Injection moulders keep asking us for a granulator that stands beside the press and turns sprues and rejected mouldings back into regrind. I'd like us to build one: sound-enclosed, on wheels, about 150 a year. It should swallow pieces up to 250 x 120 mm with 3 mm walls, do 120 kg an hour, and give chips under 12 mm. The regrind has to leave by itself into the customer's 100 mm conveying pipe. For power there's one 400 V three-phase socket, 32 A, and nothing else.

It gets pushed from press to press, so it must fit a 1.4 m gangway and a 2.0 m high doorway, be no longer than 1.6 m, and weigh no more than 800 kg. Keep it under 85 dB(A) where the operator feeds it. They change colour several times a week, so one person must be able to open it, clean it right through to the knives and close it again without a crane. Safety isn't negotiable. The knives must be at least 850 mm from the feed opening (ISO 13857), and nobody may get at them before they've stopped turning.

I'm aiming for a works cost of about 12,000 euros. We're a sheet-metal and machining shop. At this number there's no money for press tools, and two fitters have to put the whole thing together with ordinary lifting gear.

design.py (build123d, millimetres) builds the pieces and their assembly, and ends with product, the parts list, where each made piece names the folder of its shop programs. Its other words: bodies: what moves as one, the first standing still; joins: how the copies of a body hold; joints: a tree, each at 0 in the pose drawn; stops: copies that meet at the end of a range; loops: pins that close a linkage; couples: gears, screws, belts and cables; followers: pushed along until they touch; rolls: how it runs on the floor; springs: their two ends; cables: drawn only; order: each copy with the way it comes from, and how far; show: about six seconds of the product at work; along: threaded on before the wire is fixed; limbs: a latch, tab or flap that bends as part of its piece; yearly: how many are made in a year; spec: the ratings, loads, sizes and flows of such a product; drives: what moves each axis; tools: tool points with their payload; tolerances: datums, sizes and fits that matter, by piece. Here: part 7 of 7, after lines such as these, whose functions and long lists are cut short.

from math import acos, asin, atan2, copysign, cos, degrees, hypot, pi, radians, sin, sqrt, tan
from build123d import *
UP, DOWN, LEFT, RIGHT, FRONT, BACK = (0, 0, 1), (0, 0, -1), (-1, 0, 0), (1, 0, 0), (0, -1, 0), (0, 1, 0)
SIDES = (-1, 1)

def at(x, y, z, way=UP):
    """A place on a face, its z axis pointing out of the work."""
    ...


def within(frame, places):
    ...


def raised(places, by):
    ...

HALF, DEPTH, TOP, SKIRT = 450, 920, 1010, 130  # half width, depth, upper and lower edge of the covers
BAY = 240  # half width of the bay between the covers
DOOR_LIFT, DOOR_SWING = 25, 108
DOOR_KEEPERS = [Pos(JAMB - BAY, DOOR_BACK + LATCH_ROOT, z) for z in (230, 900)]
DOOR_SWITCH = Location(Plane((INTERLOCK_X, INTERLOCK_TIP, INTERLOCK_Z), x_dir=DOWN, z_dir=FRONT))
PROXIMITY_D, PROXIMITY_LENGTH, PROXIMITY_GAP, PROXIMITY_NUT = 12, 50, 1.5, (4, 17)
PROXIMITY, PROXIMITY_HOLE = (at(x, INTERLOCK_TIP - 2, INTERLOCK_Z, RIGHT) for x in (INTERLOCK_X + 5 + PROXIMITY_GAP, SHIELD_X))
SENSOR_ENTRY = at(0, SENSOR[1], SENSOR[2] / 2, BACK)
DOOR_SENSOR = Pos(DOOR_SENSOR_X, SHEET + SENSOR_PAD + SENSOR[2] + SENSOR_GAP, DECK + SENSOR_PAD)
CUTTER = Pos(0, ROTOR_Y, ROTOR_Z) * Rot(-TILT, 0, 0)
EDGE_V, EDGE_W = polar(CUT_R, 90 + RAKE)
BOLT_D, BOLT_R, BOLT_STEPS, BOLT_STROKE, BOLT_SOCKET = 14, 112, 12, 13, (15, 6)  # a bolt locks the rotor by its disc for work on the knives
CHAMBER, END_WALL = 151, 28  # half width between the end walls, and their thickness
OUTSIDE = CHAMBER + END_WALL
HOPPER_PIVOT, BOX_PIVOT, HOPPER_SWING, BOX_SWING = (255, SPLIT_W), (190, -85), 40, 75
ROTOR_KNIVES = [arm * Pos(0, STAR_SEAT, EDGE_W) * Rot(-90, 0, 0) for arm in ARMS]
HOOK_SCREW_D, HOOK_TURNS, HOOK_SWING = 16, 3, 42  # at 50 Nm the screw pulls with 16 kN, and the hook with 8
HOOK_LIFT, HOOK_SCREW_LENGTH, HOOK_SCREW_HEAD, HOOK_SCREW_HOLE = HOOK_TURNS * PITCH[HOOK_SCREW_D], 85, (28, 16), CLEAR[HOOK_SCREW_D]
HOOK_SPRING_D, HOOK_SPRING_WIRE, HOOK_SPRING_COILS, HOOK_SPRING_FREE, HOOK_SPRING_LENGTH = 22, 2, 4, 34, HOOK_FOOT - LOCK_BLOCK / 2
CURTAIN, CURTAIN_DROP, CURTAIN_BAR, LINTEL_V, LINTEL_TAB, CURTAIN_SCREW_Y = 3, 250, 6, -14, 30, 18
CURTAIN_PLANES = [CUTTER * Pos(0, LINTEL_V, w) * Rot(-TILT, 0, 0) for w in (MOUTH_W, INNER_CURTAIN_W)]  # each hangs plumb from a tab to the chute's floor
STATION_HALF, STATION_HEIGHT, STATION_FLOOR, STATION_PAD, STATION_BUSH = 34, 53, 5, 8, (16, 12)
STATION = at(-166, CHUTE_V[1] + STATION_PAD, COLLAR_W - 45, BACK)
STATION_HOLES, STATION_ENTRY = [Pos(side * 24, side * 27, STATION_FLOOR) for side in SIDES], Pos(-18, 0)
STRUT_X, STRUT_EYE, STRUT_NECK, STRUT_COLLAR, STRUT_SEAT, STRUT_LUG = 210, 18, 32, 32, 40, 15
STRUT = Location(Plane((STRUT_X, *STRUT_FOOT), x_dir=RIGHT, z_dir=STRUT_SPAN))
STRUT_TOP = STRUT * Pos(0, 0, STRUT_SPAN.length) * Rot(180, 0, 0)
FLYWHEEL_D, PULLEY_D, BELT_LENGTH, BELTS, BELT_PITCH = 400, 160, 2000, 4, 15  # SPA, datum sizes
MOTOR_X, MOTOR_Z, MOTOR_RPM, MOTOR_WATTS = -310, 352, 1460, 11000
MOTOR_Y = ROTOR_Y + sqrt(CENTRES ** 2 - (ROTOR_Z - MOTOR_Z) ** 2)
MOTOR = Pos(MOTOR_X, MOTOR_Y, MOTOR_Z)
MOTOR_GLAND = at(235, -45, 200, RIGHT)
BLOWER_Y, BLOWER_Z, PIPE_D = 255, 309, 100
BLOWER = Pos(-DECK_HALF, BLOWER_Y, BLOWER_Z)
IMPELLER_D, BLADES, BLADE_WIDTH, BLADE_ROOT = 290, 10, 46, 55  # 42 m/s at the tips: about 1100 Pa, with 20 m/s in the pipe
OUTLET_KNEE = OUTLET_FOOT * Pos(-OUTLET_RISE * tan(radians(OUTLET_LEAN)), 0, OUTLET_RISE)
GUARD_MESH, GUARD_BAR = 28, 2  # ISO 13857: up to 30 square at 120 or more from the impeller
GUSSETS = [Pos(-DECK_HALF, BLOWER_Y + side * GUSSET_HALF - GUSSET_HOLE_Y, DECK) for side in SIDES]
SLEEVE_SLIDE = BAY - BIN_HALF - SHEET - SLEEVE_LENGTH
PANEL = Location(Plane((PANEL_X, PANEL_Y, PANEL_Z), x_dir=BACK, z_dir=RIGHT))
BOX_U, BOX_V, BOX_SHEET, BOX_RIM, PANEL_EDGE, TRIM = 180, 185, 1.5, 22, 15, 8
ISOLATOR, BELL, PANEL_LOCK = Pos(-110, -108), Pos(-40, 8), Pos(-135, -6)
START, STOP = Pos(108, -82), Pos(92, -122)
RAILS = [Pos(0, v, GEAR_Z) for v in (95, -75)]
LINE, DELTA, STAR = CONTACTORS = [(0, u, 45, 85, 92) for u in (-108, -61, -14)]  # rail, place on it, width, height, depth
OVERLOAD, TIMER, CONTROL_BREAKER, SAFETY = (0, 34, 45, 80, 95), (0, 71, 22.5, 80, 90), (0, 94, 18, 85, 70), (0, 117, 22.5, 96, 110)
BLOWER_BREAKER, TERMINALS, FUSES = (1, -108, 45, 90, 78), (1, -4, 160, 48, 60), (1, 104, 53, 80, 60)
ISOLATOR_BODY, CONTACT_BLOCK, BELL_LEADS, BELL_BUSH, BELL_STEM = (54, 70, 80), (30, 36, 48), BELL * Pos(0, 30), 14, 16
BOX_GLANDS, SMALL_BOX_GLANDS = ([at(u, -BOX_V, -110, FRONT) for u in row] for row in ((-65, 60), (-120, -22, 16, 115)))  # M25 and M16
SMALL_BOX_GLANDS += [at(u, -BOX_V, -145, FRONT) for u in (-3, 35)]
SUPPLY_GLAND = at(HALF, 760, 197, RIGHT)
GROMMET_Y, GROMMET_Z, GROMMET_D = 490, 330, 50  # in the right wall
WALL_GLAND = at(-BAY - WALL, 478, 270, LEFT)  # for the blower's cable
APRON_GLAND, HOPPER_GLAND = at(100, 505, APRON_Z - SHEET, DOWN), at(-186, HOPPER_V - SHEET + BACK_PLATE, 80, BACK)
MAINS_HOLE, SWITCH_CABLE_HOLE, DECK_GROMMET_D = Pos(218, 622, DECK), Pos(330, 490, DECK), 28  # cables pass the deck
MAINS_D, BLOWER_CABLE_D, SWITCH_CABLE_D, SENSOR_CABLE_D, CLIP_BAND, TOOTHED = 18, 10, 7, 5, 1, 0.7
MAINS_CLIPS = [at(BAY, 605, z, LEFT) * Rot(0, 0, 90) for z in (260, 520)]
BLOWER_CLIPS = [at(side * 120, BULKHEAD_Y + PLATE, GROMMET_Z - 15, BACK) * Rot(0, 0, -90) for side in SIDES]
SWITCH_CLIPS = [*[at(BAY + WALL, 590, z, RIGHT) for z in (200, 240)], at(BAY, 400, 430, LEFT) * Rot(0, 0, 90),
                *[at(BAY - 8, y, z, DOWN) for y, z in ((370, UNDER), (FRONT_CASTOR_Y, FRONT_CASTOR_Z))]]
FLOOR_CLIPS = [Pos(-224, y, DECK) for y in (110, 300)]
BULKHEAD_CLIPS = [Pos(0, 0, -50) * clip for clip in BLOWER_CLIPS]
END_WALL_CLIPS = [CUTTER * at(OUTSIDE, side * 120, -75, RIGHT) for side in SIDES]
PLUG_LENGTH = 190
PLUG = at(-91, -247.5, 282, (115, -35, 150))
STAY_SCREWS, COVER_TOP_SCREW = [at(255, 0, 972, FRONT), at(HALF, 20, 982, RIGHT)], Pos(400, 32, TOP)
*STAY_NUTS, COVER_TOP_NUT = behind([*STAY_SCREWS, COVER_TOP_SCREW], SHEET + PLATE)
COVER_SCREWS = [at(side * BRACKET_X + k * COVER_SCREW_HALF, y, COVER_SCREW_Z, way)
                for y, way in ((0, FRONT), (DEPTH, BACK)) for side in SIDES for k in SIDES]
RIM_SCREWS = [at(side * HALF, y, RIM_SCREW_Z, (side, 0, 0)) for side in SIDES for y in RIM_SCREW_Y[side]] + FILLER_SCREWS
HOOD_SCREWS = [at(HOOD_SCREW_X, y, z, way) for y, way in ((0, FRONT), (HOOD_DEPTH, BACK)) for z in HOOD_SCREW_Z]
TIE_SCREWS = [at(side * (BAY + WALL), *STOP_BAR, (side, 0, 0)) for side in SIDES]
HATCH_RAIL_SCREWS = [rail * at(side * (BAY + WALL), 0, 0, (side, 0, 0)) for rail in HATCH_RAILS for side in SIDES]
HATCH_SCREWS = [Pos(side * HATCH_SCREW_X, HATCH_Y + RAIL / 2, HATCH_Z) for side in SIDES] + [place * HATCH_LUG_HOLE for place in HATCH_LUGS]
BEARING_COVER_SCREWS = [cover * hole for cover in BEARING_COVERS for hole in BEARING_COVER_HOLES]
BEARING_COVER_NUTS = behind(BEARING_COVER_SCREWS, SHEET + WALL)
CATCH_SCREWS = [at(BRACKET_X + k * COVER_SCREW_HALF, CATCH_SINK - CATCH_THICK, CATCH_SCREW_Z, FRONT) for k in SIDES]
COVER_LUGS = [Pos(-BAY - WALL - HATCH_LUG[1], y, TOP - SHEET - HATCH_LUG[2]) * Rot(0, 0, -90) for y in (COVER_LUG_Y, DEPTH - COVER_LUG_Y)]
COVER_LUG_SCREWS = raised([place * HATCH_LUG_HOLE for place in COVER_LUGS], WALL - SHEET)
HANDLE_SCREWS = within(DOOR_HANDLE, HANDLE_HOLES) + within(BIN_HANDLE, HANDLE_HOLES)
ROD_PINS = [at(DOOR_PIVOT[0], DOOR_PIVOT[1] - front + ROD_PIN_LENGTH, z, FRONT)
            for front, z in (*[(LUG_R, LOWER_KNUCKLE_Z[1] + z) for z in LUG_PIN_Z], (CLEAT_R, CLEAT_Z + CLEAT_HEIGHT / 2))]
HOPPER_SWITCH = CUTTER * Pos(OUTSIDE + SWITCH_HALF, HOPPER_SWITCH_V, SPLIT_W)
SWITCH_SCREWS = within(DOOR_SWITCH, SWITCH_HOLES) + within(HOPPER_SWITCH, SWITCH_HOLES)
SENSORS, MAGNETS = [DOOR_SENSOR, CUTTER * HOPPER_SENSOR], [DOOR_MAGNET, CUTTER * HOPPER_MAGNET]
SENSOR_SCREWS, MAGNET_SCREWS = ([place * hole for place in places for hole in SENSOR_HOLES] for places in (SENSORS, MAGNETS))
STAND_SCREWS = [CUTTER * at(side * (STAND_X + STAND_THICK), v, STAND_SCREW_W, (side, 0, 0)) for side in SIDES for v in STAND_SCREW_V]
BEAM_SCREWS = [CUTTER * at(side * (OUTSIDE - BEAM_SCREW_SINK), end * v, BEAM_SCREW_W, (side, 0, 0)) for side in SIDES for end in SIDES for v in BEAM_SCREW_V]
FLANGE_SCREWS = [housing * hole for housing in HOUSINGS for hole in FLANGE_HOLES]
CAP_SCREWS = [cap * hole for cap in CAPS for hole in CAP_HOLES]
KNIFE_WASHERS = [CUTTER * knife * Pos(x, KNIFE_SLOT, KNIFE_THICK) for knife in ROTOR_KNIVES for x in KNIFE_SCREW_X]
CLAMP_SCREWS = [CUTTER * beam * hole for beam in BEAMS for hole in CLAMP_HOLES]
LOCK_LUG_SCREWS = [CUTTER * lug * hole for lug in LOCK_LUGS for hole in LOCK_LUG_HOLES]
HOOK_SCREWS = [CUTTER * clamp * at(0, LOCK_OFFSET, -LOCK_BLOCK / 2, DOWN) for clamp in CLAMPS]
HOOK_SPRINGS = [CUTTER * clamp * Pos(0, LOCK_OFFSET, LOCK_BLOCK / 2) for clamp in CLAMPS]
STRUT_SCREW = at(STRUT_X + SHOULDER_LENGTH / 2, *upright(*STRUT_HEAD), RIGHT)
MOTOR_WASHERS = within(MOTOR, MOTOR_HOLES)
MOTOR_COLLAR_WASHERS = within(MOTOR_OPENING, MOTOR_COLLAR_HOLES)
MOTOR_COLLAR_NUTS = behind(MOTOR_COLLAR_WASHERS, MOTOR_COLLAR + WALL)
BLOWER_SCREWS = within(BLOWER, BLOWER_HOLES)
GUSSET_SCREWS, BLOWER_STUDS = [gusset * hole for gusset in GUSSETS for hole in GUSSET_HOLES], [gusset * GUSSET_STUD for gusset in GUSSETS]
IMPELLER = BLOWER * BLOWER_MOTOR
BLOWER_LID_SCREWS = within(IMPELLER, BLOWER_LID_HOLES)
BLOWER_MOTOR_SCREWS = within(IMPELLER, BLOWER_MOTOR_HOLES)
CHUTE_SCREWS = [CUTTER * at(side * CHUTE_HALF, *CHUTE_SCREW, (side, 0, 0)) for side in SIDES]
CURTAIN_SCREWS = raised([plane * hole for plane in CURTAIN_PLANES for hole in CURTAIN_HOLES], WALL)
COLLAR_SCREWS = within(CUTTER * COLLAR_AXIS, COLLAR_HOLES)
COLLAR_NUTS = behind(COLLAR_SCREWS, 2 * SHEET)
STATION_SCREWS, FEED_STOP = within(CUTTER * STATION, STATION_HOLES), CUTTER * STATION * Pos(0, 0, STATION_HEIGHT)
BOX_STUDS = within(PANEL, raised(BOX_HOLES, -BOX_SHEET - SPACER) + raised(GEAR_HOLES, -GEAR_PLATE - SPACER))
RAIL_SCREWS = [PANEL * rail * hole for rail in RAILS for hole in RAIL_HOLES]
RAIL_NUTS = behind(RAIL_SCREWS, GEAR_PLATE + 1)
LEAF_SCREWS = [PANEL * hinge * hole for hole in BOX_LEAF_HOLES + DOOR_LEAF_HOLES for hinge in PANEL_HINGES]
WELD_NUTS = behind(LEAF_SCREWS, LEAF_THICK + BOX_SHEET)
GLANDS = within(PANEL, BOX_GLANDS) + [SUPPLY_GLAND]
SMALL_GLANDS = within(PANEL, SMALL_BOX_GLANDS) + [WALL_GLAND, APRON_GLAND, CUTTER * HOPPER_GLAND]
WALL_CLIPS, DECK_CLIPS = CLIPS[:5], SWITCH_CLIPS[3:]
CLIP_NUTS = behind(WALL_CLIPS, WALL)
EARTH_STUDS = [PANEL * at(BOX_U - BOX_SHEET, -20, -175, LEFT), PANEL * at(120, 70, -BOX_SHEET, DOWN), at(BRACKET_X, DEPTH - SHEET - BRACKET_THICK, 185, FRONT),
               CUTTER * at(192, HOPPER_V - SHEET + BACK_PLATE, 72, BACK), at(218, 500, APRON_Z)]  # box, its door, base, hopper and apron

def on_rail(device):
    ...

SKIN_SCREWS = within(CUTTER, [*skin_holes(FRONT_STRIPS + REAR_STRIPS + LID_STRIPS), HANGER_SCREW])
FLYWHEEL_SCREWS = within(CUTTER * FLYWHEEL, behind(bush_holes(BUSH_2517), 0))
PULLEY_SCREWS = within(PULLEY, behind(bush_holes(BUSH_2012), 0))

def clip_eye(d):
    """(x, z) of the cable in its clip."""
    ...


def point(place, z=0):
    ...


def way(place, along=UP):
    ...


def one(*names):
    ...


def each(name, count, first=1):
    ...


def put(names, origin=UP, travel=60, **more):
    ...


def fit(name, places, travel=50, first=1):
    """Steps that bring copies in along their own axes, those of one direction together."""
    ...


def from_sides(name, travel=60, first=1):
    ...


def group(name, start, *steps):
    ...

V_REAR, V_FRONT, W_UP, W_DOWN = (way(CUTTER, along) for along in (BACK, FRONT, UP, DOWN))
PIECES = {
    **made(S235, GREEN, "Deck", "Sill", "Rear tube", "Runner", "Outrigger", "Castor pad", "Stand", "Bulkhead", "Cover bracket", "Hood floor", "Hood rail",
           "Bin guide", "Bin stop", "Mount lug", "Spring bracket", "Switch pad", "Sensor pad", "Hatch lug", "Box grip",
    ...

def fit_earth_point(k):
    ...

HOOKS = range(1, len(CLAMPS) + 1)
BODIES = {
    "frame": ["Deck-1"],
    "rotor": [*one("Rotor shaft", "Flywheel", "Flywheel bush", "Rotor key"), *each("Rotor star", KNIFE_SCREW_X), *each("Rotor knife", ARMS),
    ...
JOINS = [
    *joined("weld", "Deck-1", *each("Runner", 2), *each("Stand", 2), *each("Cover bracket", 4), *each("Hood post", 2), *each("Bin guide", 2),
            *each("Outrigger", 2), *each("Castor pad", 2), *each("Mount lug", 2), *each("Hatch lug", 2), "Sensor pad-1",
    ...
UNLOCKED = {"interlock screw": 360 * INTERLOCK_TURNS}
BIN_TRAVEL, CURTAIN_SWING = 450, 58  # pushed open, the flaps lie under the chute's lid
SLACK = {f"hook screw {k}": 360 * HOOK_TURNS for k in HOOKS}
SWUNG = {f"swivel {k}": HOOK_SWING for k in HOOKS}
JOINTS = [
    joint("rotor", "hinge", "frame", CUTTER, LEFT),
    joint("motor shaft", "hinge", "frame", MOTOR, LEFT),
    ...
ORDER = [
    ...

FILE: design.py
    *group("cutter unit", "@rotor",
           *[put(f"@knife {k}", way(CUTTER * place, FRONT), 70) for k, place in enumerate(ROTOR_KNIVES, 1)],
           fit("Knife washer", KNIFE_WASHERS, 10), fit("Knife screw", KNIFE_WASHERS, 40),
           put("Left end wall-1", LEFT, 260), put("@housing 1", LEFT, 240), put(["@rear beam", "@front beam"], RIGHT, 420),
           put("Right end wall-1", RIGHT, 120), put("@housing 2", RIGHT, 100),
           fit("Beam screw", BEAM_SCREWS, 70), fit("Flange screw", FLANGE_SCREWS), put("Locating ring-1", LEFT, 200),
           put(["Bearing outer ring-1", "Bearing inner ring-1"], LEFT, 200), put(["Bearing outer ring-2", "Bearing inner ring-2"], RIGHT),
           from_sides("Tab washer", 180), from_sides("Bearing nut", 180), put("@drive cap", LEFT, 180), put("Blind cap-1", RIGHT), fit("Cap screw", CAP_SCREWS),
           put(["@rear knife", "Fixed knife-2"], W_UP), put(each("Clamp bar", 2), W_UP), fit("Clamp screw", CLAMP_SCREWS, 80),
           put(["@adjuster 1", "@adjuster 2"], V_FRONT),
           put("Screen-1", W_DOWN, 120), put("@screen box", W_DOWN, 120), put("Hinge shaft-2", RIGHT, 380), put(each("Hinge clip", 2, 3), V_REAR),
           put(["@lock 1", "@lock 2"], V_FRONT), fit("Lock lug screw", LOCK_LUG_SCREWS),
           put(["Limit switch-2", "Plunger-2"], RIGHT), fit("Switch screw", SWITCH_SCREWS[2:], first=3),
           put("Guard switch-2", RIGHT), fit("Sensor screw", SENSOR_SCREWS[2:], first=3),
           fit("Sensor cable clip", END_WALL_CLIPS, 20, 5), fit("Sensor clip screw", END_WALL_CLIPS, 20, 5), put("@rotor bolt", RIGHT), put("Guide screw-1", RIGHT)),
    *put("@cutter unit", W_UP, 200), *put(each("Stand shim", 2), W_DOWN, 50), *fit("Stand screw", STAND_SCREWS),

    # motor
    *group("motor", "Motor plate-1", put("Mount tube-1", FRONT), put("Mount tail-1", BACK), from_sides("Mount bush"), put(one("Motor", "Motor shaft")),
           fit("Motor washer", MOTOR_WASHERS, 10), fit("Motor screw", MOTOR_WASHERS, 36), put("Motor key-1", DOWN, 20)),
    {"put": ["@motor"], "path": [[0, 0, 85], [-900, 0, 0]]},
    *put("Hinge shaft-3", LEFT, 380), *put(each("Hinge clip", 2, 5), UP, 30), *put(each("Tension washer", 2, 3)), *put(each("Tension nut", 2, 7)),

    # hopper
    *group("strut", "Strut eye-1",  # built in a press, which squeezes the spring until the nut is on
           *[put(copy, way(STRUT, DOWN), 450) for copy in one("Strut rod", "Strut tube", "Hopper spring", "Strut seat", "Strut washer", "Strut nut")]),
    *put("@strut", way(STRUT), 60),
    *[step for k, side in zip((1, 2), SIDES) for step in group(
        f"hopper side {k}", f"Hopper side-{k}", put([f"Tongue-{k}", f"Screw strip-{k}", f"Screw strip-{k + 2}"], (-side, 0, 0)),
        put([f"Grip cheek-{k}", f"Tongue screw-{k}"], (side, 0, 0)))],
    *group("rear skin", "Rear skin-1", put("Hopper wall lining-2", V_FRONT)),

    *group("hopper", "Front liner-1",
           put("Skin post-1", V_FRONT), put("Side liner-1", LEFT), put("Rear liner-1", RIGHT), put("Side liner-2", RIGHT), put(one("Front seat", "Rear seat"), W_DOWN),
           put("Liner backing-1", V_REAR, 80), put("Catch bar-1", V_FRONT), from_sides("Saddle"), put("Back plate-1", V_REAR),
           put([*each("Hinge lug", 2), "Strut head lug-1"], V_REAR),
           put("@hopper side 1", LEFT), put("@hopper side 2", RIGHT), put("Grip-1", V_FRONT), put("Catch pad-1", LEFT), fit_earth_point(4),
           put("Catch pin-1", LEFT), put("Hopper catch-1", LEFT), put("Pivot screw-1", LEFT), put("Small gland-9", V_REAR, 20),
           put([*each("Saddle seal", 2), "Coded magnet-2"], W_DOWN, 120), fit("Sensor screw", MAGNET_SCREWS[2:], first=7),
           put(each("Hopper side lining", 2), V_REAR, 430), put("Hopper wall lining-1", V_FRONT, 60),
           put("Front skin-1", W_UP, 520), put("@rear skin", V_REAR), fit("Skin screw", SKIN_SCREWS[:12], 15),
           put("Post washer-1", V_FRONT), put("Post screw-1", V_FRONT)),
    *put("@hopper", W_UP, 200), *put("Hinge shaft-1", RIGHT, 380), *put(each("Hinge clip", 2), V_REAR),
    *put(each("Hook", 2), W_UP, 20), *put(each("Hook", 2, 3), W_DOWN, 20), *from_sides("Hook spring", 30),
    *[{"put": [f"Hook spring-{k}"], "path": [[-side * 30, 0, 0], [60 * share for share in V_FRONT]]} for k, side in zip((3, 4), SIDES)],
    *fit("Hook screw", HOOK_SCREWS, HOOK_SCREW_LENGTH + 2),
    *from_sides("Keeper pin", 32), *from_sides("Keeper pin", 32, 3), *fit("Shoulder screw", [STRUT_SCREW], 150),
    *group("collar", "Mouth plate-1", put("Lower collar-1", V_REAR), put("Upper collar-1", V_FRONT), put("Curtain-1", W_DOWN, 140), put("Curtain bar-1", W_DOWN, 140),
           fit("Curtain screw", CURTAIN_SCREWS[:4])),
    *group("chute", "Chute trough-1", fit("Collar nut", COLLAR_NUTS), put(each("Screw strip", 2, 5), V_FRONT), put("Station pad-1", V_REAR),
           put(each("Chute liner", 2), V_FRONT, 220), put("Curtain hanger-1", V_FRONT), put(each("Chute lining", 2), V_FRONT, 220),
           put("Curtain-2", W_DOWN, 220), put("Curtain bar-2", W_DOWN, 220), fit("Curtain screw", CURTAIN_SCREWS[4:], first=5),
           put("Chute lid-1", V_FRONT), fit("Skin screw", SKIN_SCREWS[12:], 15, 13), put("@collar", W_UP, 200), fit("Collar screw", COLLAR_SCREWS),
           put(one("Stop station", "Feed stop button"), V_REAR), fit("Station screw", STATION_SCREWS, 65)),
    *put("@chute", W_UP, 100), *fit("Chute screw", CHUTE_SCREWS),

    # inner walls and belts
    *group("left wall", "Left wall-1", put(one("Door stop", "Door jamb"), RIGHT), put(each("Door keeper", DOOR_KEEPERS), RIGHT),
           fit("Motor collar nut", MOTOR_COLLAR_NUTS), fit("Bearing cover nut", BEARING_COVER_NUTS[:3]),
           put("Small gland-7", LEFT, 20), put("Small gland nut-7", RIGHT, 20)),
    *group("stay", "Cover stay-1", fit("Stay nut", STAY_NUTS, 20), fit("Cover top nut", [COVER_TOP_NUT])),
    *group("right wall", "Right wall-1", fit("Clip nut", CLIP_NUTS), fit("Box stud", BOX_STUDS[:4]), fit("Bearing cover nut", BEARING_COVER_NUTS[3:], first=4),
           put("@stay", RIGHT), put(one("Upper knuckle", "Lower knuckle", "Seam strip"), LEFT), put("Grommet-1", RIGHT, 15),
           fit("Mains cable clip", MAINS_CLIPS, 20), fit("Control cable clip", SWITCH_CLIPS[:3], 20), fit("Clip screw", WALL_CLIPS, 20)),
    *group("hatch rail", "Hatch rail-1", put("Apron-1", DOWN), fit_earth_point(5), put("Small gland-8", DOWN, 20), put("Small gland nut-8", UP, 20)),
    {"put": ["@left wall"], "path": [[-25, 0, 0], [0, 0, 12], [-55, 0, 0], [0, 0, 26], [-102, 0, 0], [0, 0, 900]]},
    *put("@hatch rail", RIGHT, 500), *put(["Stop bar-1", "Hatch rail-2"], BACK),
    {"put": ["@right wall"], "path": [[6.5, 0, 0], [0, 0, 110], [250, 0, 0]]},
    *[{"put": each("Wall screw", 3, first), "path": [[0, 0, 25], [side * 100, 0, 25]]} for side, first in zip(SIDES, (1, 4))], *fit("Tie screw", TIE_SCREWS, 30),
    *fit("Hatch rail screw", HATCH_RAIL_SCREWS, 30), *from_sides("Bearing cover", 160), *fit("Bearing cover screw", BEARING_COVER_SCREWS, 20),
    *group("motor collar", "Motor collar-1", put("Collar sleeve-1", LEFT), put("Collar grille-1", LEFT)),
    *put("@motor collar", LEFT, 190), *fit("Motor collar washer", MOTOR_COLLAR_WASHERS, 190), *fit("Motor collar screw", MOTOR_COLLAR_WASHERS, 190),
    *put("Rotor key-1", W_DOWN, 20), *put(one("Flywheel", "Motor pulley"), LEFT, 110), *put(one("Flywheel bush", "Pulley bush"), LEFT, 80),
    *fit("Flywheel screw", FLYWHEEL_SCREWS), *fit("Pulley screw", PULLEY_SCREWS),
    {"put": each("V belt", BELTS), "in_place": "wound"},  # the endless belts are laid over the rims with the motor swung in

    # blower and bin
    *group("impeller", "Impeller hub-1", put("Impeller disc-1", RIGHT), put(each("Impeller blade", BLADES), RIGHT)),
    *group("blower drive", one("Blower motor", "Blower shaft"), put("Blower lid-1", RIGHT), fit("Blower motor screw", BLOWER_MOTOR_SCREWS), put("Blower key-1", DOWN, 10),
           put("@impeller", RIGHT), put("Impeller washer-1", RIGHT), put("Impeller lock washer-1", RIGHT), put("Impeller screw-1", RIGHT)),
    *group("blower", "Blower back-1", put(["Suction pipe-1", *each("Blower stud", BLOWER_STUDS)], RIGHT), put("Scroll-1", LEFT), put("Blower front-1", LEFT),
           put("Throat plate-1"), put("Outlet bend-1"), put("Outlet pipe-1"), put("Outlet guard-1"),
           put("@blower drive", LEFT, 90), fit("Blower lid screw", BLOWER_LID_SCREWS, 20)),
    {"put": each("Blower gusset", GUSSETS), "path": [[0, 0, 40], [-300, 0, 0]]}, *fit("Gusset screw", GUSSET_SCREWS, 20),
    *put("@blower", LEFT, 280), *fit("Blower screw", BLOWER_SCREWS, 20), *fit("Blower washer", BLOWER_STUDS, 20), *fit("Blower nut", BLOWER_STUDS, 20),
    *group("coupling", "Coupling sleeve-1", put("Sleeve ring-1", LEFT, 20)), *put("@coupling", RIGHT),
    *group("bin", "Bin trough-1", put("Bin outlet side-1", LEFT), put("Bin blind side-1", RIGHT), put("Bin front-1", FRONT), put("Bin spigot-1", LEFT),
           put("Handle-2", FRONT), fit("Handle screw", HANDLE_SCREWS[2:], 20, 3)),
    *put("@bin", FRONT, 400, aside={name: [-SLEEVE_SLIDE, 0, 0] for name in BODIES["coupling"]}),

    # control box
    *group("gear plate", "Gear plate-1", put(each("Rail", RAILS), RIGHT), fit("Rail screw", RAIL_SCREWS), fit("Rail nut", RAIL_NUTS),
           put([*each("Contactor", 3), *one("Overload relay", "Timer", "Control breaker", "Safety relay", "Blower breaker", "Terminal strip", "Fuse holder")], RIGHT)),
    *group("control box", "Control box-1", fit("Weld nut", WELD_NUTS[:4], 30), fit("Box stud", BOX_STUDS[4:], first=5), fit_earth_point(1),
           put("Box roof-1"), put("Box floor-1", DOWN), fit("Gland", GLANDS[:-1], 20), fit("Small gland", within(PANEL, SMALL_BOX_GLANDS), 20),
           [{"put": each("Gland nut", BOX_GLANDS) + each("Small gland nut", SMALL_BOX_GLANDS), "path": [[0, 0, 2 * BOX_RIM], [150, 0, 0]]}]),
    *group("panel door", "Panel door-1", [{"put": each("Weld nut", 4, 5), "path": [[0, -5, 0], [-60, 0, 0]]}], fit_earth_point(2), put("Door gasket-1", LEFT),
           put(each("Hinge eye half", 2), BACK), fit("Leaf screw", LEAF_SCREWS[4:], 15, 5),
           put(one("Isolator plate", "Isolator knob", "Start bezel", "Start button", "Stop bezel", "Stop button", "Lock housing", "Lock barrel"), RIGHT),
           put(one("Bell", "Bell base"), RIGHT), put("Toothed washer-6", LEFT),
           put(one("Isolator", "Lock nut", "Bell screw", "Start contact", "Stop contact"), LEFT), put("Lock cam-1", LEFT), put("Cam screw-1", LEFT)),
    *[step for unit, first in (("@control box", 1), ("@gear plate", 5))
      for names in (each("Spacer", 4, first), unit, each("Toothed washer", 4, first + 6), each("Box nut", 4, first)) for step in put(names, RIGHT, 220)],
    {"put": ["@panel door"], "path": [[0, 16, 0], [200, 0, 0]]},
    *put(each("Hinge pin half", 2), DOWN, 25), *fit("Leaf screw", LEAF_SCREWS[:4], 15),

    # covers and door
    *group("left cover", "Left cover-1", put("Left cover top-1"), put(each("Cover lug", COVER_LUGS), RIGHT), put("Left lining-1", RIGHT), put("Top lining-1", RIGHT, 220)),
    *group("right cover", "Right cover-1", put("Right cover top-1"), put("Right lining-1", LEFT), put("Top lining-2", LEFT, 220), put("Edge trim-1", DOWN, 20)),
    *group("filler plate", "Filler plate-1", put(f"Gland-{len(GLANDS)}", RIGHT), put(f"Gland nut-{len(GLANDS)}", LEFT)),
    *group("hood", "Hood-1", put("Hood end-1", FRONT), put("Hood end-2", BACK)),
    *group("hatch", "Hatch-1", put("Hatch lining-1", FRONT)),
    *put("@left cover", UP, 900), *put("@right cover", UP, 900), *put("@filler plate", RIGHT), *fit("Cover screw", COVER_SCREWS), *fit("Rim screw", RIM_SCREWS, 20),
    *fit("Stay screw", STAY_SCREWS), *put("Cover top screw-1"), *fit("Cover lug screw", COVER_LUG_SCREWS, 30),
    *put("@hood", UP, 520), *fit("Hood screw", HOOD_SCREWS), *put("@hatch", BACK, 360),
    {"put": each("Hatch screw", 2), "path": [[0, 0, 18], [0, 100, 0], [0, 300, 80]]}, *fit("Hatch screw", HATCH_SCREWS[2:], first=3),
    *group("door", "Door-1", from_sides("Door edge"), put(one("Upper door lug", "Lower door lug"), RIGHT), put("Sensor pad-2", BACK),
           put(each("Door stile", 2), BACK), put(each("Door rail", 2), BACK), put(each("Door latch", DOOR_KEEPERS), BACK),
           put("Door top lining-1", DOWN), put("Door lining-1", BACK), put("Coded magnet-1", BACK), fit("Sensor screw", MAGNET_SCREWS[:2], first=5),
           put("Handle-1", FRONT), fit("Handle screw", HANDLE_SCREWS[:2])),
    {"put": ["@door"], "path": [[0, 0, DOOR_LIFT], [0, -300, 0]]},
    *put("Door rod-1", UP, 940), *put("Cleat-1", DOWN, 30), *fit("Spring pin", ROD_PINS),
    *put("Door catch-1", FRONT), *fit("Catch screw", CATCH_SCREWS), *put("Interlock screw-1", FRONT, 70),
    *put(one("Plug", "Plug gland"), V_FRONT),
]


def cable(d, *through, finish="black rubber"):
    return {"d": d, "finish": finish, "through": [step for run in through for step in run]}


def on(body, *points):
    return [[body, list(p)] for p in points]


def passing(body, place, z=0, along=UP):
    return [[body, point(place, z), way(place, along)]]


def through_gland(place):
    return passing("frame", place, -9) + passing("frame", place, 22)


def through_clips(d, along, *places):
    x, z = clip_eye(d)
    return [step for place in places for step in passing("frame", place * Pos(x, 0, 0), z, along)]


ABOVE, BELOW, POLES = 1, -1, (-1, 0, 1)
POLE_PITCH, POWER_TERMINAL, SIGNAL_TERMINAL, AUXILIARY = 12, 6.5, 3.5, 36  # the last: height of the control terminals over the rail
LANES, RISER_U, LOOM_STEP = (160, 10, -145), 138, 20  # wires lie in looms above, between and below the rails
SHEATH_END, CORE_DROP = -20, 18  # a sheath ends just inside its gland, and its cores rise straight into their terminals
MIDDLE_LANE = LANES[1]
# The terminal strip from front to rear, by the cables that end on it
BLOWER_CORES, MOTOR_CORES = ("BU", "BV", "BW", "PE1"), ("W2", "U2", "V2", "U1", "V1", "W1", "PE2")
DOOR_CORES, HOPPER_CORES, MAINS_CORES = ("D1", "D2", "D3", "D4"), ("H1", "H2", "H3", "H4"), ("L1", "L2", "L3", "N", "PE3")
PROXIMITY_CORES, STATION_CORES = ("I+", "IQ", "I-"), ("E1", "E2", "E3", "E4")
SIGNAL_CORES = PROXIMITY_CORES + DOOR_CORES + HOPPER_CORES + STATION_CORES
STRIP = BLOWER_CORES + MOTOR_CORES + SIGNAL_CORES + MAINS_CORES
# The motors face opposite ways. Seen from its shaft the main motor must turn anticlockwise, so L1 and L3 are crossed to it (IEC 60034-8).
MOTOR_PHASES = (("W1", "V2"), ("V1", "U2"), ("U1", "W2"))
# EN 50005 marks of the control terminals: side, and place as a share of the device's width
MARKS = {"A1": (ABOVE, -0.35), "A2": (BELOW, -0.35), 1: (ABOVE, 0), 2: (BELOW, 0),  # coil; breaker
         13: (ABOVE, 0.35), 14: (BELOW, 0.35), 21: (ABOVE, 0), 22: (BELOW, 0), 31: (ABOVE, 0.18), 32: (BELOW, 0.18),  # make and break contacts
         17: (ABOVE, 0.35), 18: (BELOW, 0), 28: (BELOW, 0.35),  # timer: common, star, delta
         95: (BELOW, 0.35), 96: (BELOW, -0.35), 98: (BELOW, 0)}  # overload relay: common, break, make
SAFETY_INPUTS = {"S11": (-7, 50), "S12": (-7, 64), "S21": (0, 50), "S22": (0, 64), "S33": (7, 50), "S34": (7, 64),  # two channels and the feedback loop
                 "0V": (0, 22)}


def terminal(device, side, u, level):
    return on_rail(device) * at(u, side * device[3] / 2, level, (0, side, 0))


def on_strip(core):
    widths, k = [SIGNAL_TERMINAL if name in SIGNAL_CORES else POWER_TERMINAL for name in STRIP], STRIP.index(core)
    return (sum(widths[:k]) - sum(widths[k + 1:])) / 2


def in_box(body, *points):
    return [[body, point(PANEL * Pos(*p))] for p in points]


def rail_lead(device, side, u, level):
    """A terminal on a rail: its lane, its place, and the way from it to the middle lane."""
    place, lane = terminal(device, side, u, level), LANES[device[0] + (side == BELOW)]
    u, _, z = (PANEL.inverse() * place).position
    riser = copysign(RISER_U, u)
    round_the_rail = [(0.92 * riser, lane - 4 * side, z), (riser, lane - 20 * side, z), (riser, MIDDLE_LANE + 15 * side, z)]
    return lane, place, in_box("frame", (u, lane - 8 * side, z), *(round_the_rail if lane != MIDDLE_LANE else []))


def mark(device, number):
    side, share = MARKS[number]
    return rail_lead(device, side, share * device[2], AUXILIARY)


def safety_lead(name):
    return rail_lead(SAFETY, BELOW, *SAFETY_INPUTS[name])


def strip_lead(core, level=AUXILIARY):
    return rail_lead(TERMINALS, ABOVE, on_strip(core), level)


def door_lead(place):
    """A terminal on the door; its wire hangs in a loop beside the hinges."""
    u, v, z = (PANEL.inverse() * place * Pos(0, 0, 22)).position
    return "door", place, [*in_box("panel door", (u, v + 8, z), (min(u + 15, RISER_U - 18), -40, -62), (RISER_U - 3, 30, -45)),
                           *in_box("frame", (RISER_U + 9, -45, -95), (RISER_U, MIDDLE_LANE, -140))]


def switch_lead(switch, body, side, u):
    return door_lead(PANEL * switch * at(side * body[0] / 2, u, -body[2] / 2, (side, 0, 0)))


def wire(d, colour, start, end):
    (lane_a, a, way_a), (lane_b, b, way_b) = start, end
    if lane_a == lane_b:
        way_a, way_b = way_a[:1], way_b[:1]
    first, last = (Vector(run[-1][1]) for run in (way_a, way_b))
    steps = int((last - first).length // LOOM_STEP)
    along_the_lane = on("frame", *[point(Pos(first + (last - first) * (k / steps))) for k in sorted({1, steps - 1}) if steps > 1])
    return cable(d, passing(way_a[0][0], a), way_a, along_the_lane, way_b[::-1], passing(way_b[0][0], b, 0, DOWN), finish=f"{colour} plastic")


def wires(d, colour, *chains):
    """Each chain of terminals is looped through from one to the next."""
    return [wire(d, colour, *ends) for chain in chains for ends in zip(chain, chain[1:])]


def cores(d, names, entry):
    """The cores of a cable, from the end of its sheath to the terminal strip."""
    ends = {name: terminal(TERMINALS, BELOW, on_strip(name), 18) for name in names}
    return [cable(d, passing("frame", end), passing("frame", end, CORE_DROP), passing("frame", entry, SHEATH_END),
                  finish={"P": "green", "N": "blue"}.get(name[0], "black") + " plastic") for name, end in ends.items()]


def from_box(entry):
    return passing("frame", entry, SHEATH_END) + through_gland(entry)[1:]


def phase(pole):
    level, k = 16 + 6 * pole, POLES.index(pole)

    def main(device, side):
        return rail_lead(device, side, pole * POLE_PITCH, level)

    supply, winding_start, winding_end, blower = (strip_lead(core, level) for core in (MAINS_CORES[k], *MOTOR_PHASES[k], BLOWER_CORES[k]))
    feed, load = (switch_lead(ISOLATOR, ISOLATOR_BODY, side, pole * POLE_PITCH) for side in SIDES)
    star_point = [(main(STAR, ABOVE), rail_lead(STAR, ABOVE, 0, 16))] if pole else []
    return [(supply, feed), (load, main(FUSES, ABOVE)), (main(FUSES, BELOW), main(LINE, ABOVE), main(DELTA, ABOVE)),
            (main(BLOWER_BREAKER, ABOVE), main(LINE, BELOW), main(OVERLOAD, ABOVE)), (main(OVERLOAD, BELOW), winding_start),
            (winding_end, main(DELTA, BELOW), main(STAR, BELOW)), (main(BLOWER_BREAKER, BELOW), blower), *star_point]


START_IN, START_OUT = (switch_lead(START, CONTACT_BLOCK, side, 0) for side in SIDES)
STOP_IN, STOP_OUT = ([switch_lead(STOP, CONTACT_BLOCK, side, u) for u in (-9, 9)] for side in SIDES)
BELL_LIVE, BELL_NEUTRAL = (door_lead(PANEL * BELL_LEADS * at(3 * side, 0, -BELL_BUSH, DOWN)) for side in SIDES)
CONTROL = [
    (rail_lead(DELTA, ABOVE, POLE_PITCH, 22), mark(CONTROL_BREAKER, 1)),
    (mark(SAFETY, "A1"), mark(CONTROL_BREAKER, 2), mark(OVERLOAD, 95), mark(BLOWER_BREAKER, 21)), (mark(BLOWER_BREAKER, 22), mark(OVERLOAD, 98), BELL_LIVE),
    (mark(OVERLOAD, 96), mark(BLOWER_BREAKER, 13)), (mark(BLOWER_BREAKER, 14), mark(SAFETY, 13)),
    (START_IN, mark(SAFETY, 14), mark(LINE, 13)), (START_OUT, mark(LINE, 14), mark(LINE, "A1"), mark(TIMER, "A1"), mark(TIMER, 17)),
    (mark(TIMER, 18), mark(DELTA, 22)), (mark(DELTA, 21), mark(STAR, "A1")), (mark(TIMER, 28), mark(STAR, 22)), (mark(STAR, 21), mark(DELTA, "A1"))]
GUARDS = [
    (safety_lead("S11"), STOP_IN[0]), (STOP_OUT[0], strip_lead("E1")), (strip_lead("E2"), strip_lead("D1")), (strip_lead("D2"), strip_lead("H1")),
    (strip_lead("H2"), safety_lead("S12")),
    (safety_lead("S21"), STOP_IN[1]), (STOP_OUT[1], strip_lead("E3")), (strip_lead("E4"), strip_lead("D3")), (strip_lead("D4"), strip_lead("H3")),
    (strip_lead("H4"), strip_lead("I+")), (strip_lead("IQ"), safety_lead("S22")), (strip_lead("I-"), safety_lead("0V")),
    (safety_lead("S33"), mark(LINE, 22)), (mark(LINE, 21), mark(DELTA, 31)), (mark(DELTA, 32), mark(STAR, 32)), (mark(STAR, 31), safety_lead("S34"))]
NEUTRAL = [BELL_NEUTRAL, strip_lead("N"), *[mark(device, "A2") for device in (SAFETY, TIMER, STAR, DELTA, LINE)]]
BOX_EARTH, DOOR_EARTH, BASE_EARTH, HOPPER_EARTH, APRON_EARTH = raised(EARTH_STUDS, 16)  # each wire has a ring lug under the stud's nut
WIRES = [
    *wires(4, "black", *[chain for pole in POLES for chain in phase(pole)]), *wires(2.6, "red", *CONTROL), *wires(2.6, "blue", NEUTRAL),
    *wires(2.2, "grey", *GUARDS),
    *wires(4, "green", [door_lead(DOOR_EARTH), *[strip_lead(core, 18) for core in ("PE1", "PE2", "PE3")], (MIDDLE_LANE, BOX_EARTH, on("frame", point(BOX_EARTH, 12)))]),
    *cores(4.5, MAINS_CORES, GLANDS[1]), *cores(4, MOTOR_CORES, GLANDS[0]), *cores(3, BLOWER_CORES, SMALL_GLANDS[0]),
    *cores(2, PROXIMITY_CORES + DOOR_CORES[:2], SMALL_GLANDS[1]), *cores(2, DOOR_CORES[2:], SMALL_GLANDS[4]), *cores(2.6, HOPPER_CORES, SMALL_GLANDS[2]),
    *cores(1.6, STATION_CORES, SMALL_GLANDS[5]),
    cable(5, passing("frame", terminal(TERMINALS, BELOW, on_strip("PE3"), AUXILIARY)), through_gland(SMALL_GLANDS[3]), passing("frame", BASE_EARTH, 0, DOWN),
          finish="green plastic"),
    cable(4, passing("frame", BASE_EARTH), on("frame", (385, 820, 165), (405, 700, 160), (400, 540, 165), (355, 462, 230), (300, 468, 305)),
          passing("frame", at(BAY, GROMMET_Y, GROMMET_Z - 15, LEFT)), on("frame", (222, 478, 322), (226, 452, 400), (228, 432, 490), (228, 428, 548), (222, 465, 585)),
          passing("frame", APRON_EARTH, 0, DOWN), finish="green plastic"),
    cable(4, passing("frame", APRON_EARTH), on("frame", (220, 520, 580), (220, 556, 592)), on("hopper", (206, 552, 612)), passing("hopper", HOPPER_EARTH, 0, DOWN),
          finish="green plastic")]

# Supply: 400 V, three phases with neutral and earth, 24 A, from the plug by the mains cable (5 x 4) to the terminal strip, the isolator and the fuses.
# Main motor, 22 A: line, star and delta contactors; the overload relay lies in the windings' leads and is set to 12.7 A; motor cable (7 x 2.5).
# Blower motor, 1.4 A: blower breaker behind the line contactor; blower cable (4 x 1.5).
#   Rotor and impeller both turn about -x on a right-hand field; on the other, the plug's phase inverter rights both at once.
# Control, 230 V, 2 A: control breaker, overload contact, the blower breaker's contact and the safety relay in series with start and its holding contact;
#   the timer feeds star, then delta, each through the other's break contact. A trip of either motor stops both and rings the bell.
# Guards, 24 V from the safety relay: both channels run through the stop buttons on the panel and under the mouth; then one through both limit switches,
#   the other through both coded switches and the proximity switch, so that each senses the interlock screw. Either drops the relay; it resets only
#   once both have opened and all contactors have dropped, which shows up a stuck switch. Five cores run to the door's limit switch, and three of these
#   on to the proximity switch; two to its coded switch; four to the hopper's limit switch, and two of these on to its coded switch; four to the feed stop.
# Earth: from the terminal strip to both motors and to studs on the box, its door, the base and the apron, from which a strap bridges the hopper's hinge.
CABLE_COIL = [(222, 682, 1020), (218, 686, 1185), (217, 632, 1280), (168, 612, 1298), (40, 580, 1290), (-55, 600, 1292), (-80, 700, 1300), (20, 765, 1294),
              (150, 735, 1294), (185, 660, 1314), (110, 560, 1312), (-20, 570, 1312), (-65, 670, 1320), (30, 750, 1318), (170, 715, 1322), (225, 625, 1324),
              (190, 520, 1304), (100, 470, 1282), (-20, 478, 1250), (-110, 500, 1252), (-155, 545, 1292), (-180, 670, 1322), (-96, 760, 1335), (31, 800, 1345),
              (170, 759, 1328), (315, 615, 1295), (405, 498, 1258), (418, 392, 1246), (349, 380, 1258), (240, 410, 1275), (130, 440, 1290), (60, 540, 1330),
              (110, 640, 1340), (170, 590, 1334), (125, 520, 1322), (62, 478, 1298)]
CABLE_TIES = [(60, (56, 420, 1215)), (74, (50, 398, 1176))]  # cable ties hold the coil to the grip; their straps are round cords
CABLES = [
    cable(MAINS_D, from_box(GLANDS[1]), through_gland(SUPPLY_GLAND),
          on("frame", (503, 762, 160), (516, 772, 105), (490, 810, 62), (440, 872, 50), (340, 885, 50), (245, 790, 50), (222, 680, 62)),
          passing("frame", MAINS_HOLE), through_clips(MAINS_D, FRONT, *MAINS_CLIPS), on("frame", (226, 624, 612), (224, 622, 760), (222, 670, 920)),
          on("hopper", *CABLE_COIL), passing("plug", CUTTER * PLUG, PLUG_LENGTH, DOWN), passing("plug", CUTTER * PLUG, 160, DOWN), finish="#34363c rubber"),
    cable(16, from_box(GLANDS[0]),
          on("frame", (350, 590, 215), (325, 500, 250)), passing("frame", at(BAY, GROMMET_Y, GROMMET_Z + 11, LEFT)),
          on("frame", (170, 495, 400), (130, 560, 500), (40, MOTOR_Y - 55, MOTOR_Z + 195)), passing("frame", MOTOR * MOTOR_GLAND, 22, DOWN)),
    cable(BLOWER_CABLE_D, from_box(SMALL_GLANDS[0]),
          on("frame", (335, 545, 245), (290, 502, 285)), passing("frame", at(BAY, GROMMET_Y + 12, GROMMET_Z - 8, LEFT)),
          through_clips(BLOWER_CABLE_D, FRONT, *BLOWER_CLIPS[::-1]), on("frame", (-176, 482, 300)), through_gland(WALL_GLAND), on("frame", (-350, 460, 295)),
          passing("frame", at(-HALF, 443, 320, LEFT)), on("frame", (-560, 435, 312)), passing("frame", IMPELLER * at(0, 110, -75, FRONT))),
    cable(SWITCH_CABLE_D, from_box(SMALL_GLANDS[1]), on("frame", (335, 670, 205), (268, 640, 189)),
          through_clips(SWITCH_CABLE_D, FRONT, SWITCH_CLIPS[0]), on("frame", (295, 515, 185)), passing("frame", SWITCH_CABLE_HOLE, 0, DOWN), on("frame", (285, 455, 110)),
          through_clips(SWITCH_CABLE_D, FRONT, DECK_CLIPS[0]), on("frame", (220, 285, 118)), through_clips(SWITCH_CABLE_D, FRONT, DECK_CLIPS[1]),
          passing("frame", DOOR_SWITCH * Pos(0, -6), -78)),
    cable(SENSOR_CABLE_D, passing("frame", DOOR_SWITCH * Pos(0, 7), -78, DOWN), on("frame", (276, 138, 112), (300, 118, 116), (326, 62, 108)),
          passing("frame", PROXIMITY, PROXIMITY_LENGTH, DOWN)),
    cable(SENSOR_CABLE_D, from_box(SMALL_GLANDS[5]), on("frame", (318, 718, 246), (300, 660, 240), (275, 570, 268), (266, 490, 285), (266, 466, 318)),
          passing("frame", at(BAY, GROMMET_Y - 15, GROMMET_Z + 4, LEFT)), on("frame", (205, 478, 345), (125, 490, 420)),
          passing("frame", APRON_GLAND, 22, DOWN), passing("frame", APRON_GLAND, -9, DOWN), on("frame", (75, 512, 570), (0, 530, 553), (-90, 538, 560)),
          on("hopper", (-160, 550, 602)), passing("hopper", SMALL_GLANDS[-1], 22, DOWN), passing("hopper", SMALL_GLANDS[-1], -9, DOWN),
          on("hopper", *[point(CUTTER * Pos(-185, v, w)) for v, w in ((182, 110), (185, 300), (175, 600), (155, 760), (158, 1000), (138, 1170), (138, 1210))]),
          passing("hopper", CUTTER * STATION * STATION_ENTRY, -STATION_BUSH[1])),
    cable(SWITCH_CABLE_D, from_box(SMALL_GLANDS[2]), on("frame", (325, 705, 235), (265, 650, 229)),
          through_clips(SWITCH_CABLE_D, FRONT, SWITCH_CLIPS[1]), on("frame", (270, 510, 235), (280, 478, 285)),
          passing("frame", at(BAY, GROMMET_Y - 12, GROMMET_Z - 8, LEFT)), on("frame", (218, 445, 355)),
          through_clips(SWITCH_CABLE_D, FRONT, SWITCH_CLIPS[2]), on("frame", (215, 375, 520)), passing("frame", HOPPER_SWITCH * Pos(6, -8), -78)),
    cable(SENSOR_CABLE_D, passing("frame", HOPPER_SWITCH * Pos(-7, -8), -78, DOWN), through_clips(SENSOR_CABLE_D, FRONT, END_WALL_CLIPS[1]),
          on("frame", *[point(CUTTER * Pos(OUTSIDE + 4, v, -105)) for v in (45, -45)]), through_clips(SENSOR_CABLE_D, FRONT, END_WALL_CLIPS[0]),
          on("frame", point(CUTTER * Pos(OUTSIDE + 6, -172, -62))), passing("frame", SENSORS[1] * SENSOR_ENTRY, 0, DOWN)),
    cable(SENSOR_CABLE_D, from_box(SMALL_GLANDS[4]), on("frame", (312, 680, 250), (290, 600, 262), (282, 520, 272), (268, 494, 312)),
          passing("frame", at(BAY, GROMMET_Y, GROMMET_Z - 4, LEFT)),
          on("frame", (190, 482, 295)), through_clips(SENSOR_CABLE_D, FRONT, *BULKHEAD_CLIPS[::-1]), on("frame", (-168, 478, 255), (-200, 480, 205), (-213, 440, 155)),
          through_clips(SENSOR_CABLE_D, FRONT, *FLOOR_CLIPS[::-1]), passing("frame", DOOR_SENSOR * SENSOR_ENTRY, 0, DOWN)),
    *[cable(3, on("hopper", (x, 468, 1242), (x, 486, 1282), (x, 470, 1312), (x, 440, 1296), (x, 436, 1256), tail), finish="black plastic")
      for x, tail in CABLE_TIES],
]

RATIO = FLYWHEEL_D / PULLEY_D
MOTOR_TORQUE = MOTOR_WATTS / (MOTOR_RPM * pi / 30)

product = {
    "name": "Mobile sound-enclosed plastics granulator",
    "yearly": 150,
    "pieces": PIECES,
    "bodies": BODIES,
    "joins": JOINS,
    "joints": JOINTS,
    "stops": [
        {"joint": "door.slide", "at": 0, "between": ["Lower door lug-1", "Lower knuckle-1"]},
        {"joint": "door.slide", "at": DOOR_LIFT, "between": ["Cleat-1", "Deck-1"]},
        {"joint": "coupling", "at": 0, "between": ["Coupling sleeve-1", "Bin outlet side-1"]},
        {"joint": "coupling", "at": SLEEVE_SLIDE, "between": ["Coupling sleeve-1", "Left wall-1"]},
        {"joint": "bin", "at": 0, "between": ["Bin blind side-1", "Bin stop-1"]},
        {"joint": "hopper", "at": 0, "between": ["Front seat-1", "Front beam-1"]},
        {"joint": "hopper", "at": HOPPER_SWING, "between": ["Rear skin-1", "Stop bar-1"]},
        {"joint": "hopper catch", "at": 0, "between": ["Hopper catch-1", "Catch pin-1"]},
        {"joint": "rotor bolt", "at": 0, "between": ["Bolt flag-1", "Guide screw-1"]},
        {"joint": "rotor bolt", "at": BOLT_STROKE, "between": ["Rotor bolt-1", "Rotor disc-2"]},
        {"joint": "screen box", "at": 0, "between": ["Box front bar-1", "Front beam-1"]},
        {"joint": "screen box", "at": BOX_SWING, "between": ["Box cheek-1", "Rear beam-1"]},
        *[{"joint": f"hook screw {k}", "at": 360 * HOOK_TURNS, "between": [f"Hook screw-{k}", f"Keeper pin-{k}"]} for k in HOOKS]],
    "loops": [{"type": "slot", "between": ["strut", "frame"], "at": point(STRUT), "axis": list(RIGHT), "along": way(STRUT)}],
    "couples": [
        {"follows": "motor shaft", "drive": "rotor", "between": ["Motor pulley-1", "Flywheel-1"], "belt": "V belt-1"}],

    "followers": [{"joint": "door plunger", "between": ["Plunger-1", "Interlock screw-1"], "toward": 1},
                  {"joint": "hopper plunger", "between": ["Plunger-2", "Rear seat-1"], "toward": 1},
                  {"joint": "hopper catch", "between": ["Hopper catch-1", "Stop bar-1"], "toward": -1},
                  *[{"joint": f"hook {k}", "between": [f"Hook screw-{k}", f"Swivel block-{k}"], "toward": 1} for k in HOOKS]],
    "springs": [
        {"copy": "Hopper spring-1", "from": ["frame", point(STRUT)], "to": ["strut", point(STRUT_TOP, STRUT_SEAT)]},
        *[{"copy": f"Hook spring-{k}", "from": [f"swivel {k}", point(seat)], "to": [f"hook {k}", point(seat, HOOK_SPRING_LENGTH)]}
          for k, seat in zip(HOOKS, HOOK_SPRINGS)]],
    "limbs": [{"name": name, "of": f"Curtain-{k}", "box": [[-CHAMBER, LINTEL_TAB + 10, -CURTAIN - 1], [CHAMBER, CURTAIN_DROP + 1, 1]],
               "at": point(plane * Pos(0, LINTEL_TAB + 10, -CURTAIN / 2)), "axis": list(LEFT), "range": [0, CURTAIN_SWING]}
              for k, name, plane in zip((1, 2), ("curtain", "inner curtain"), CURTAIN_PLANES)],  # each flap bends by itself
    "rolls": {"along": list(BACK), "wheels": [[f"{name.lower()} {k}", f"{name}-{k}"] for name in ("Rear wheel", "Front wheel") for k in (1, 2)]},
    "drives": [
        {"joint": "rotor", "by": one("Motor", "Motor shaft"), "rated": round(0.96 * RATIO * MOTOR_TORQUE), "peak": round(2.5 * RATIO * MOTOR_TORQUE),
         "speed": 6 * MOTOR_RPM / RATIO, "brake": False},
        {"joint": "impeller", "by": one("Blower motor", "Blower shaft"), "rated": 1.87, "peak": 4.3, "speed": 6 * 2800, "brake": False}],
    "tools": [{"on": "Rotor knife-1", "at": point(CUTTER * Pos(0, EDGE_V, EDGE_W)), "payload_kg": 2}],  # the heaviest moulding that is fed, an estimate
    "tolerances": {"together": [[wall, beam] for wall in ("Left end wall", "Right end wall") for beam in ("Front beam", "Rear beam")]},
    "cables": CABLES + WIRES,
    "order": ORDER,
    "show": [
        {"move": {"isolator knob": 90}, "seconds": 0.4}, {"move": {"start button": 4}, "seconds": 0.2}, {"move": {"start button": 0}, "seconds": 0.2},
        {"move": {"rotor": 540, "impeller": 2520, "curtain": CURTAIN_SWING}, "seconds": 1, "steady": True},
        {"move": {"rotor": 1080, "impeller": 5040, "curtain": 0, "inner curtain": CURTAIN_SWING}, "seconds": 1, "steady": True},
        {"move": {"feed stop button": 4}, "seconds": 0.2}, {"move": {"isolator knob": 0, "inner curtain": 0, **UNLOCKED}, "seconds": 0.6},
        {"move": {"door.slide": DOOR_LIFT}, "seconds": 0.3}, {"move": {"door.turn": DOOR_SWING}, "seconds": 1},
        {"move": {"door.slide": 0, "coupling": SLEEVE_SLIDE, **SLACK}, "seconds": 0.4}, {"move": {"bin": BIN_TRAVEL, **SWUNG}, "seconds": 0.8},
        {"move": {"hopper": HOPPER_SWING, "screen box": BOX_SWING}, "seconds": 1.4},
        {"move": {"rotor": 1440}, "seconds": 1.5, "steady": True},  # turned with a bar in the stars' holes, to check the knife gap
        {"move": {"rotor bolt": BOLT_STROKE}, "seconds": 0.3}],
    "spec": {
        "grams": 613000,
        "size": [1256, 1450, 1762], "volts": 400, "watts": MOTOR_WATTS + 550,
        "mates": [["Motor plate-1", "IEC 160M base"], ["Rotor shaft-1", "keyed shaft 55"], ["Flywheel-1", "taper hub 2517"],
                  ["Motor pulley-1", "taper hub 2012"], ["Impeller hub-1", "keyed hub 14"], ["Rotor shaft-1", "KM 12 thread"],
                  ["Blower lid-1", "IEC 71 B14 input", point(IMPELLER), way(IMPELLER, DOWN)], ["Panel door-1", "22 hole"]],
        "loads": [{"joint": "rotor", "newton_metres": round(RATIO * MOTOR_TORQUE)}],
        "flows": [{"of": "air", "bar": 0.01, "in": [0, BLOWER_Y, BLOWER_Z], "out": point(BLOWER * OUTLET_KNEE, 112),
                   "bore": GUARD_MESH}]},  # the outlet guard's mesh; the duct is 96
}
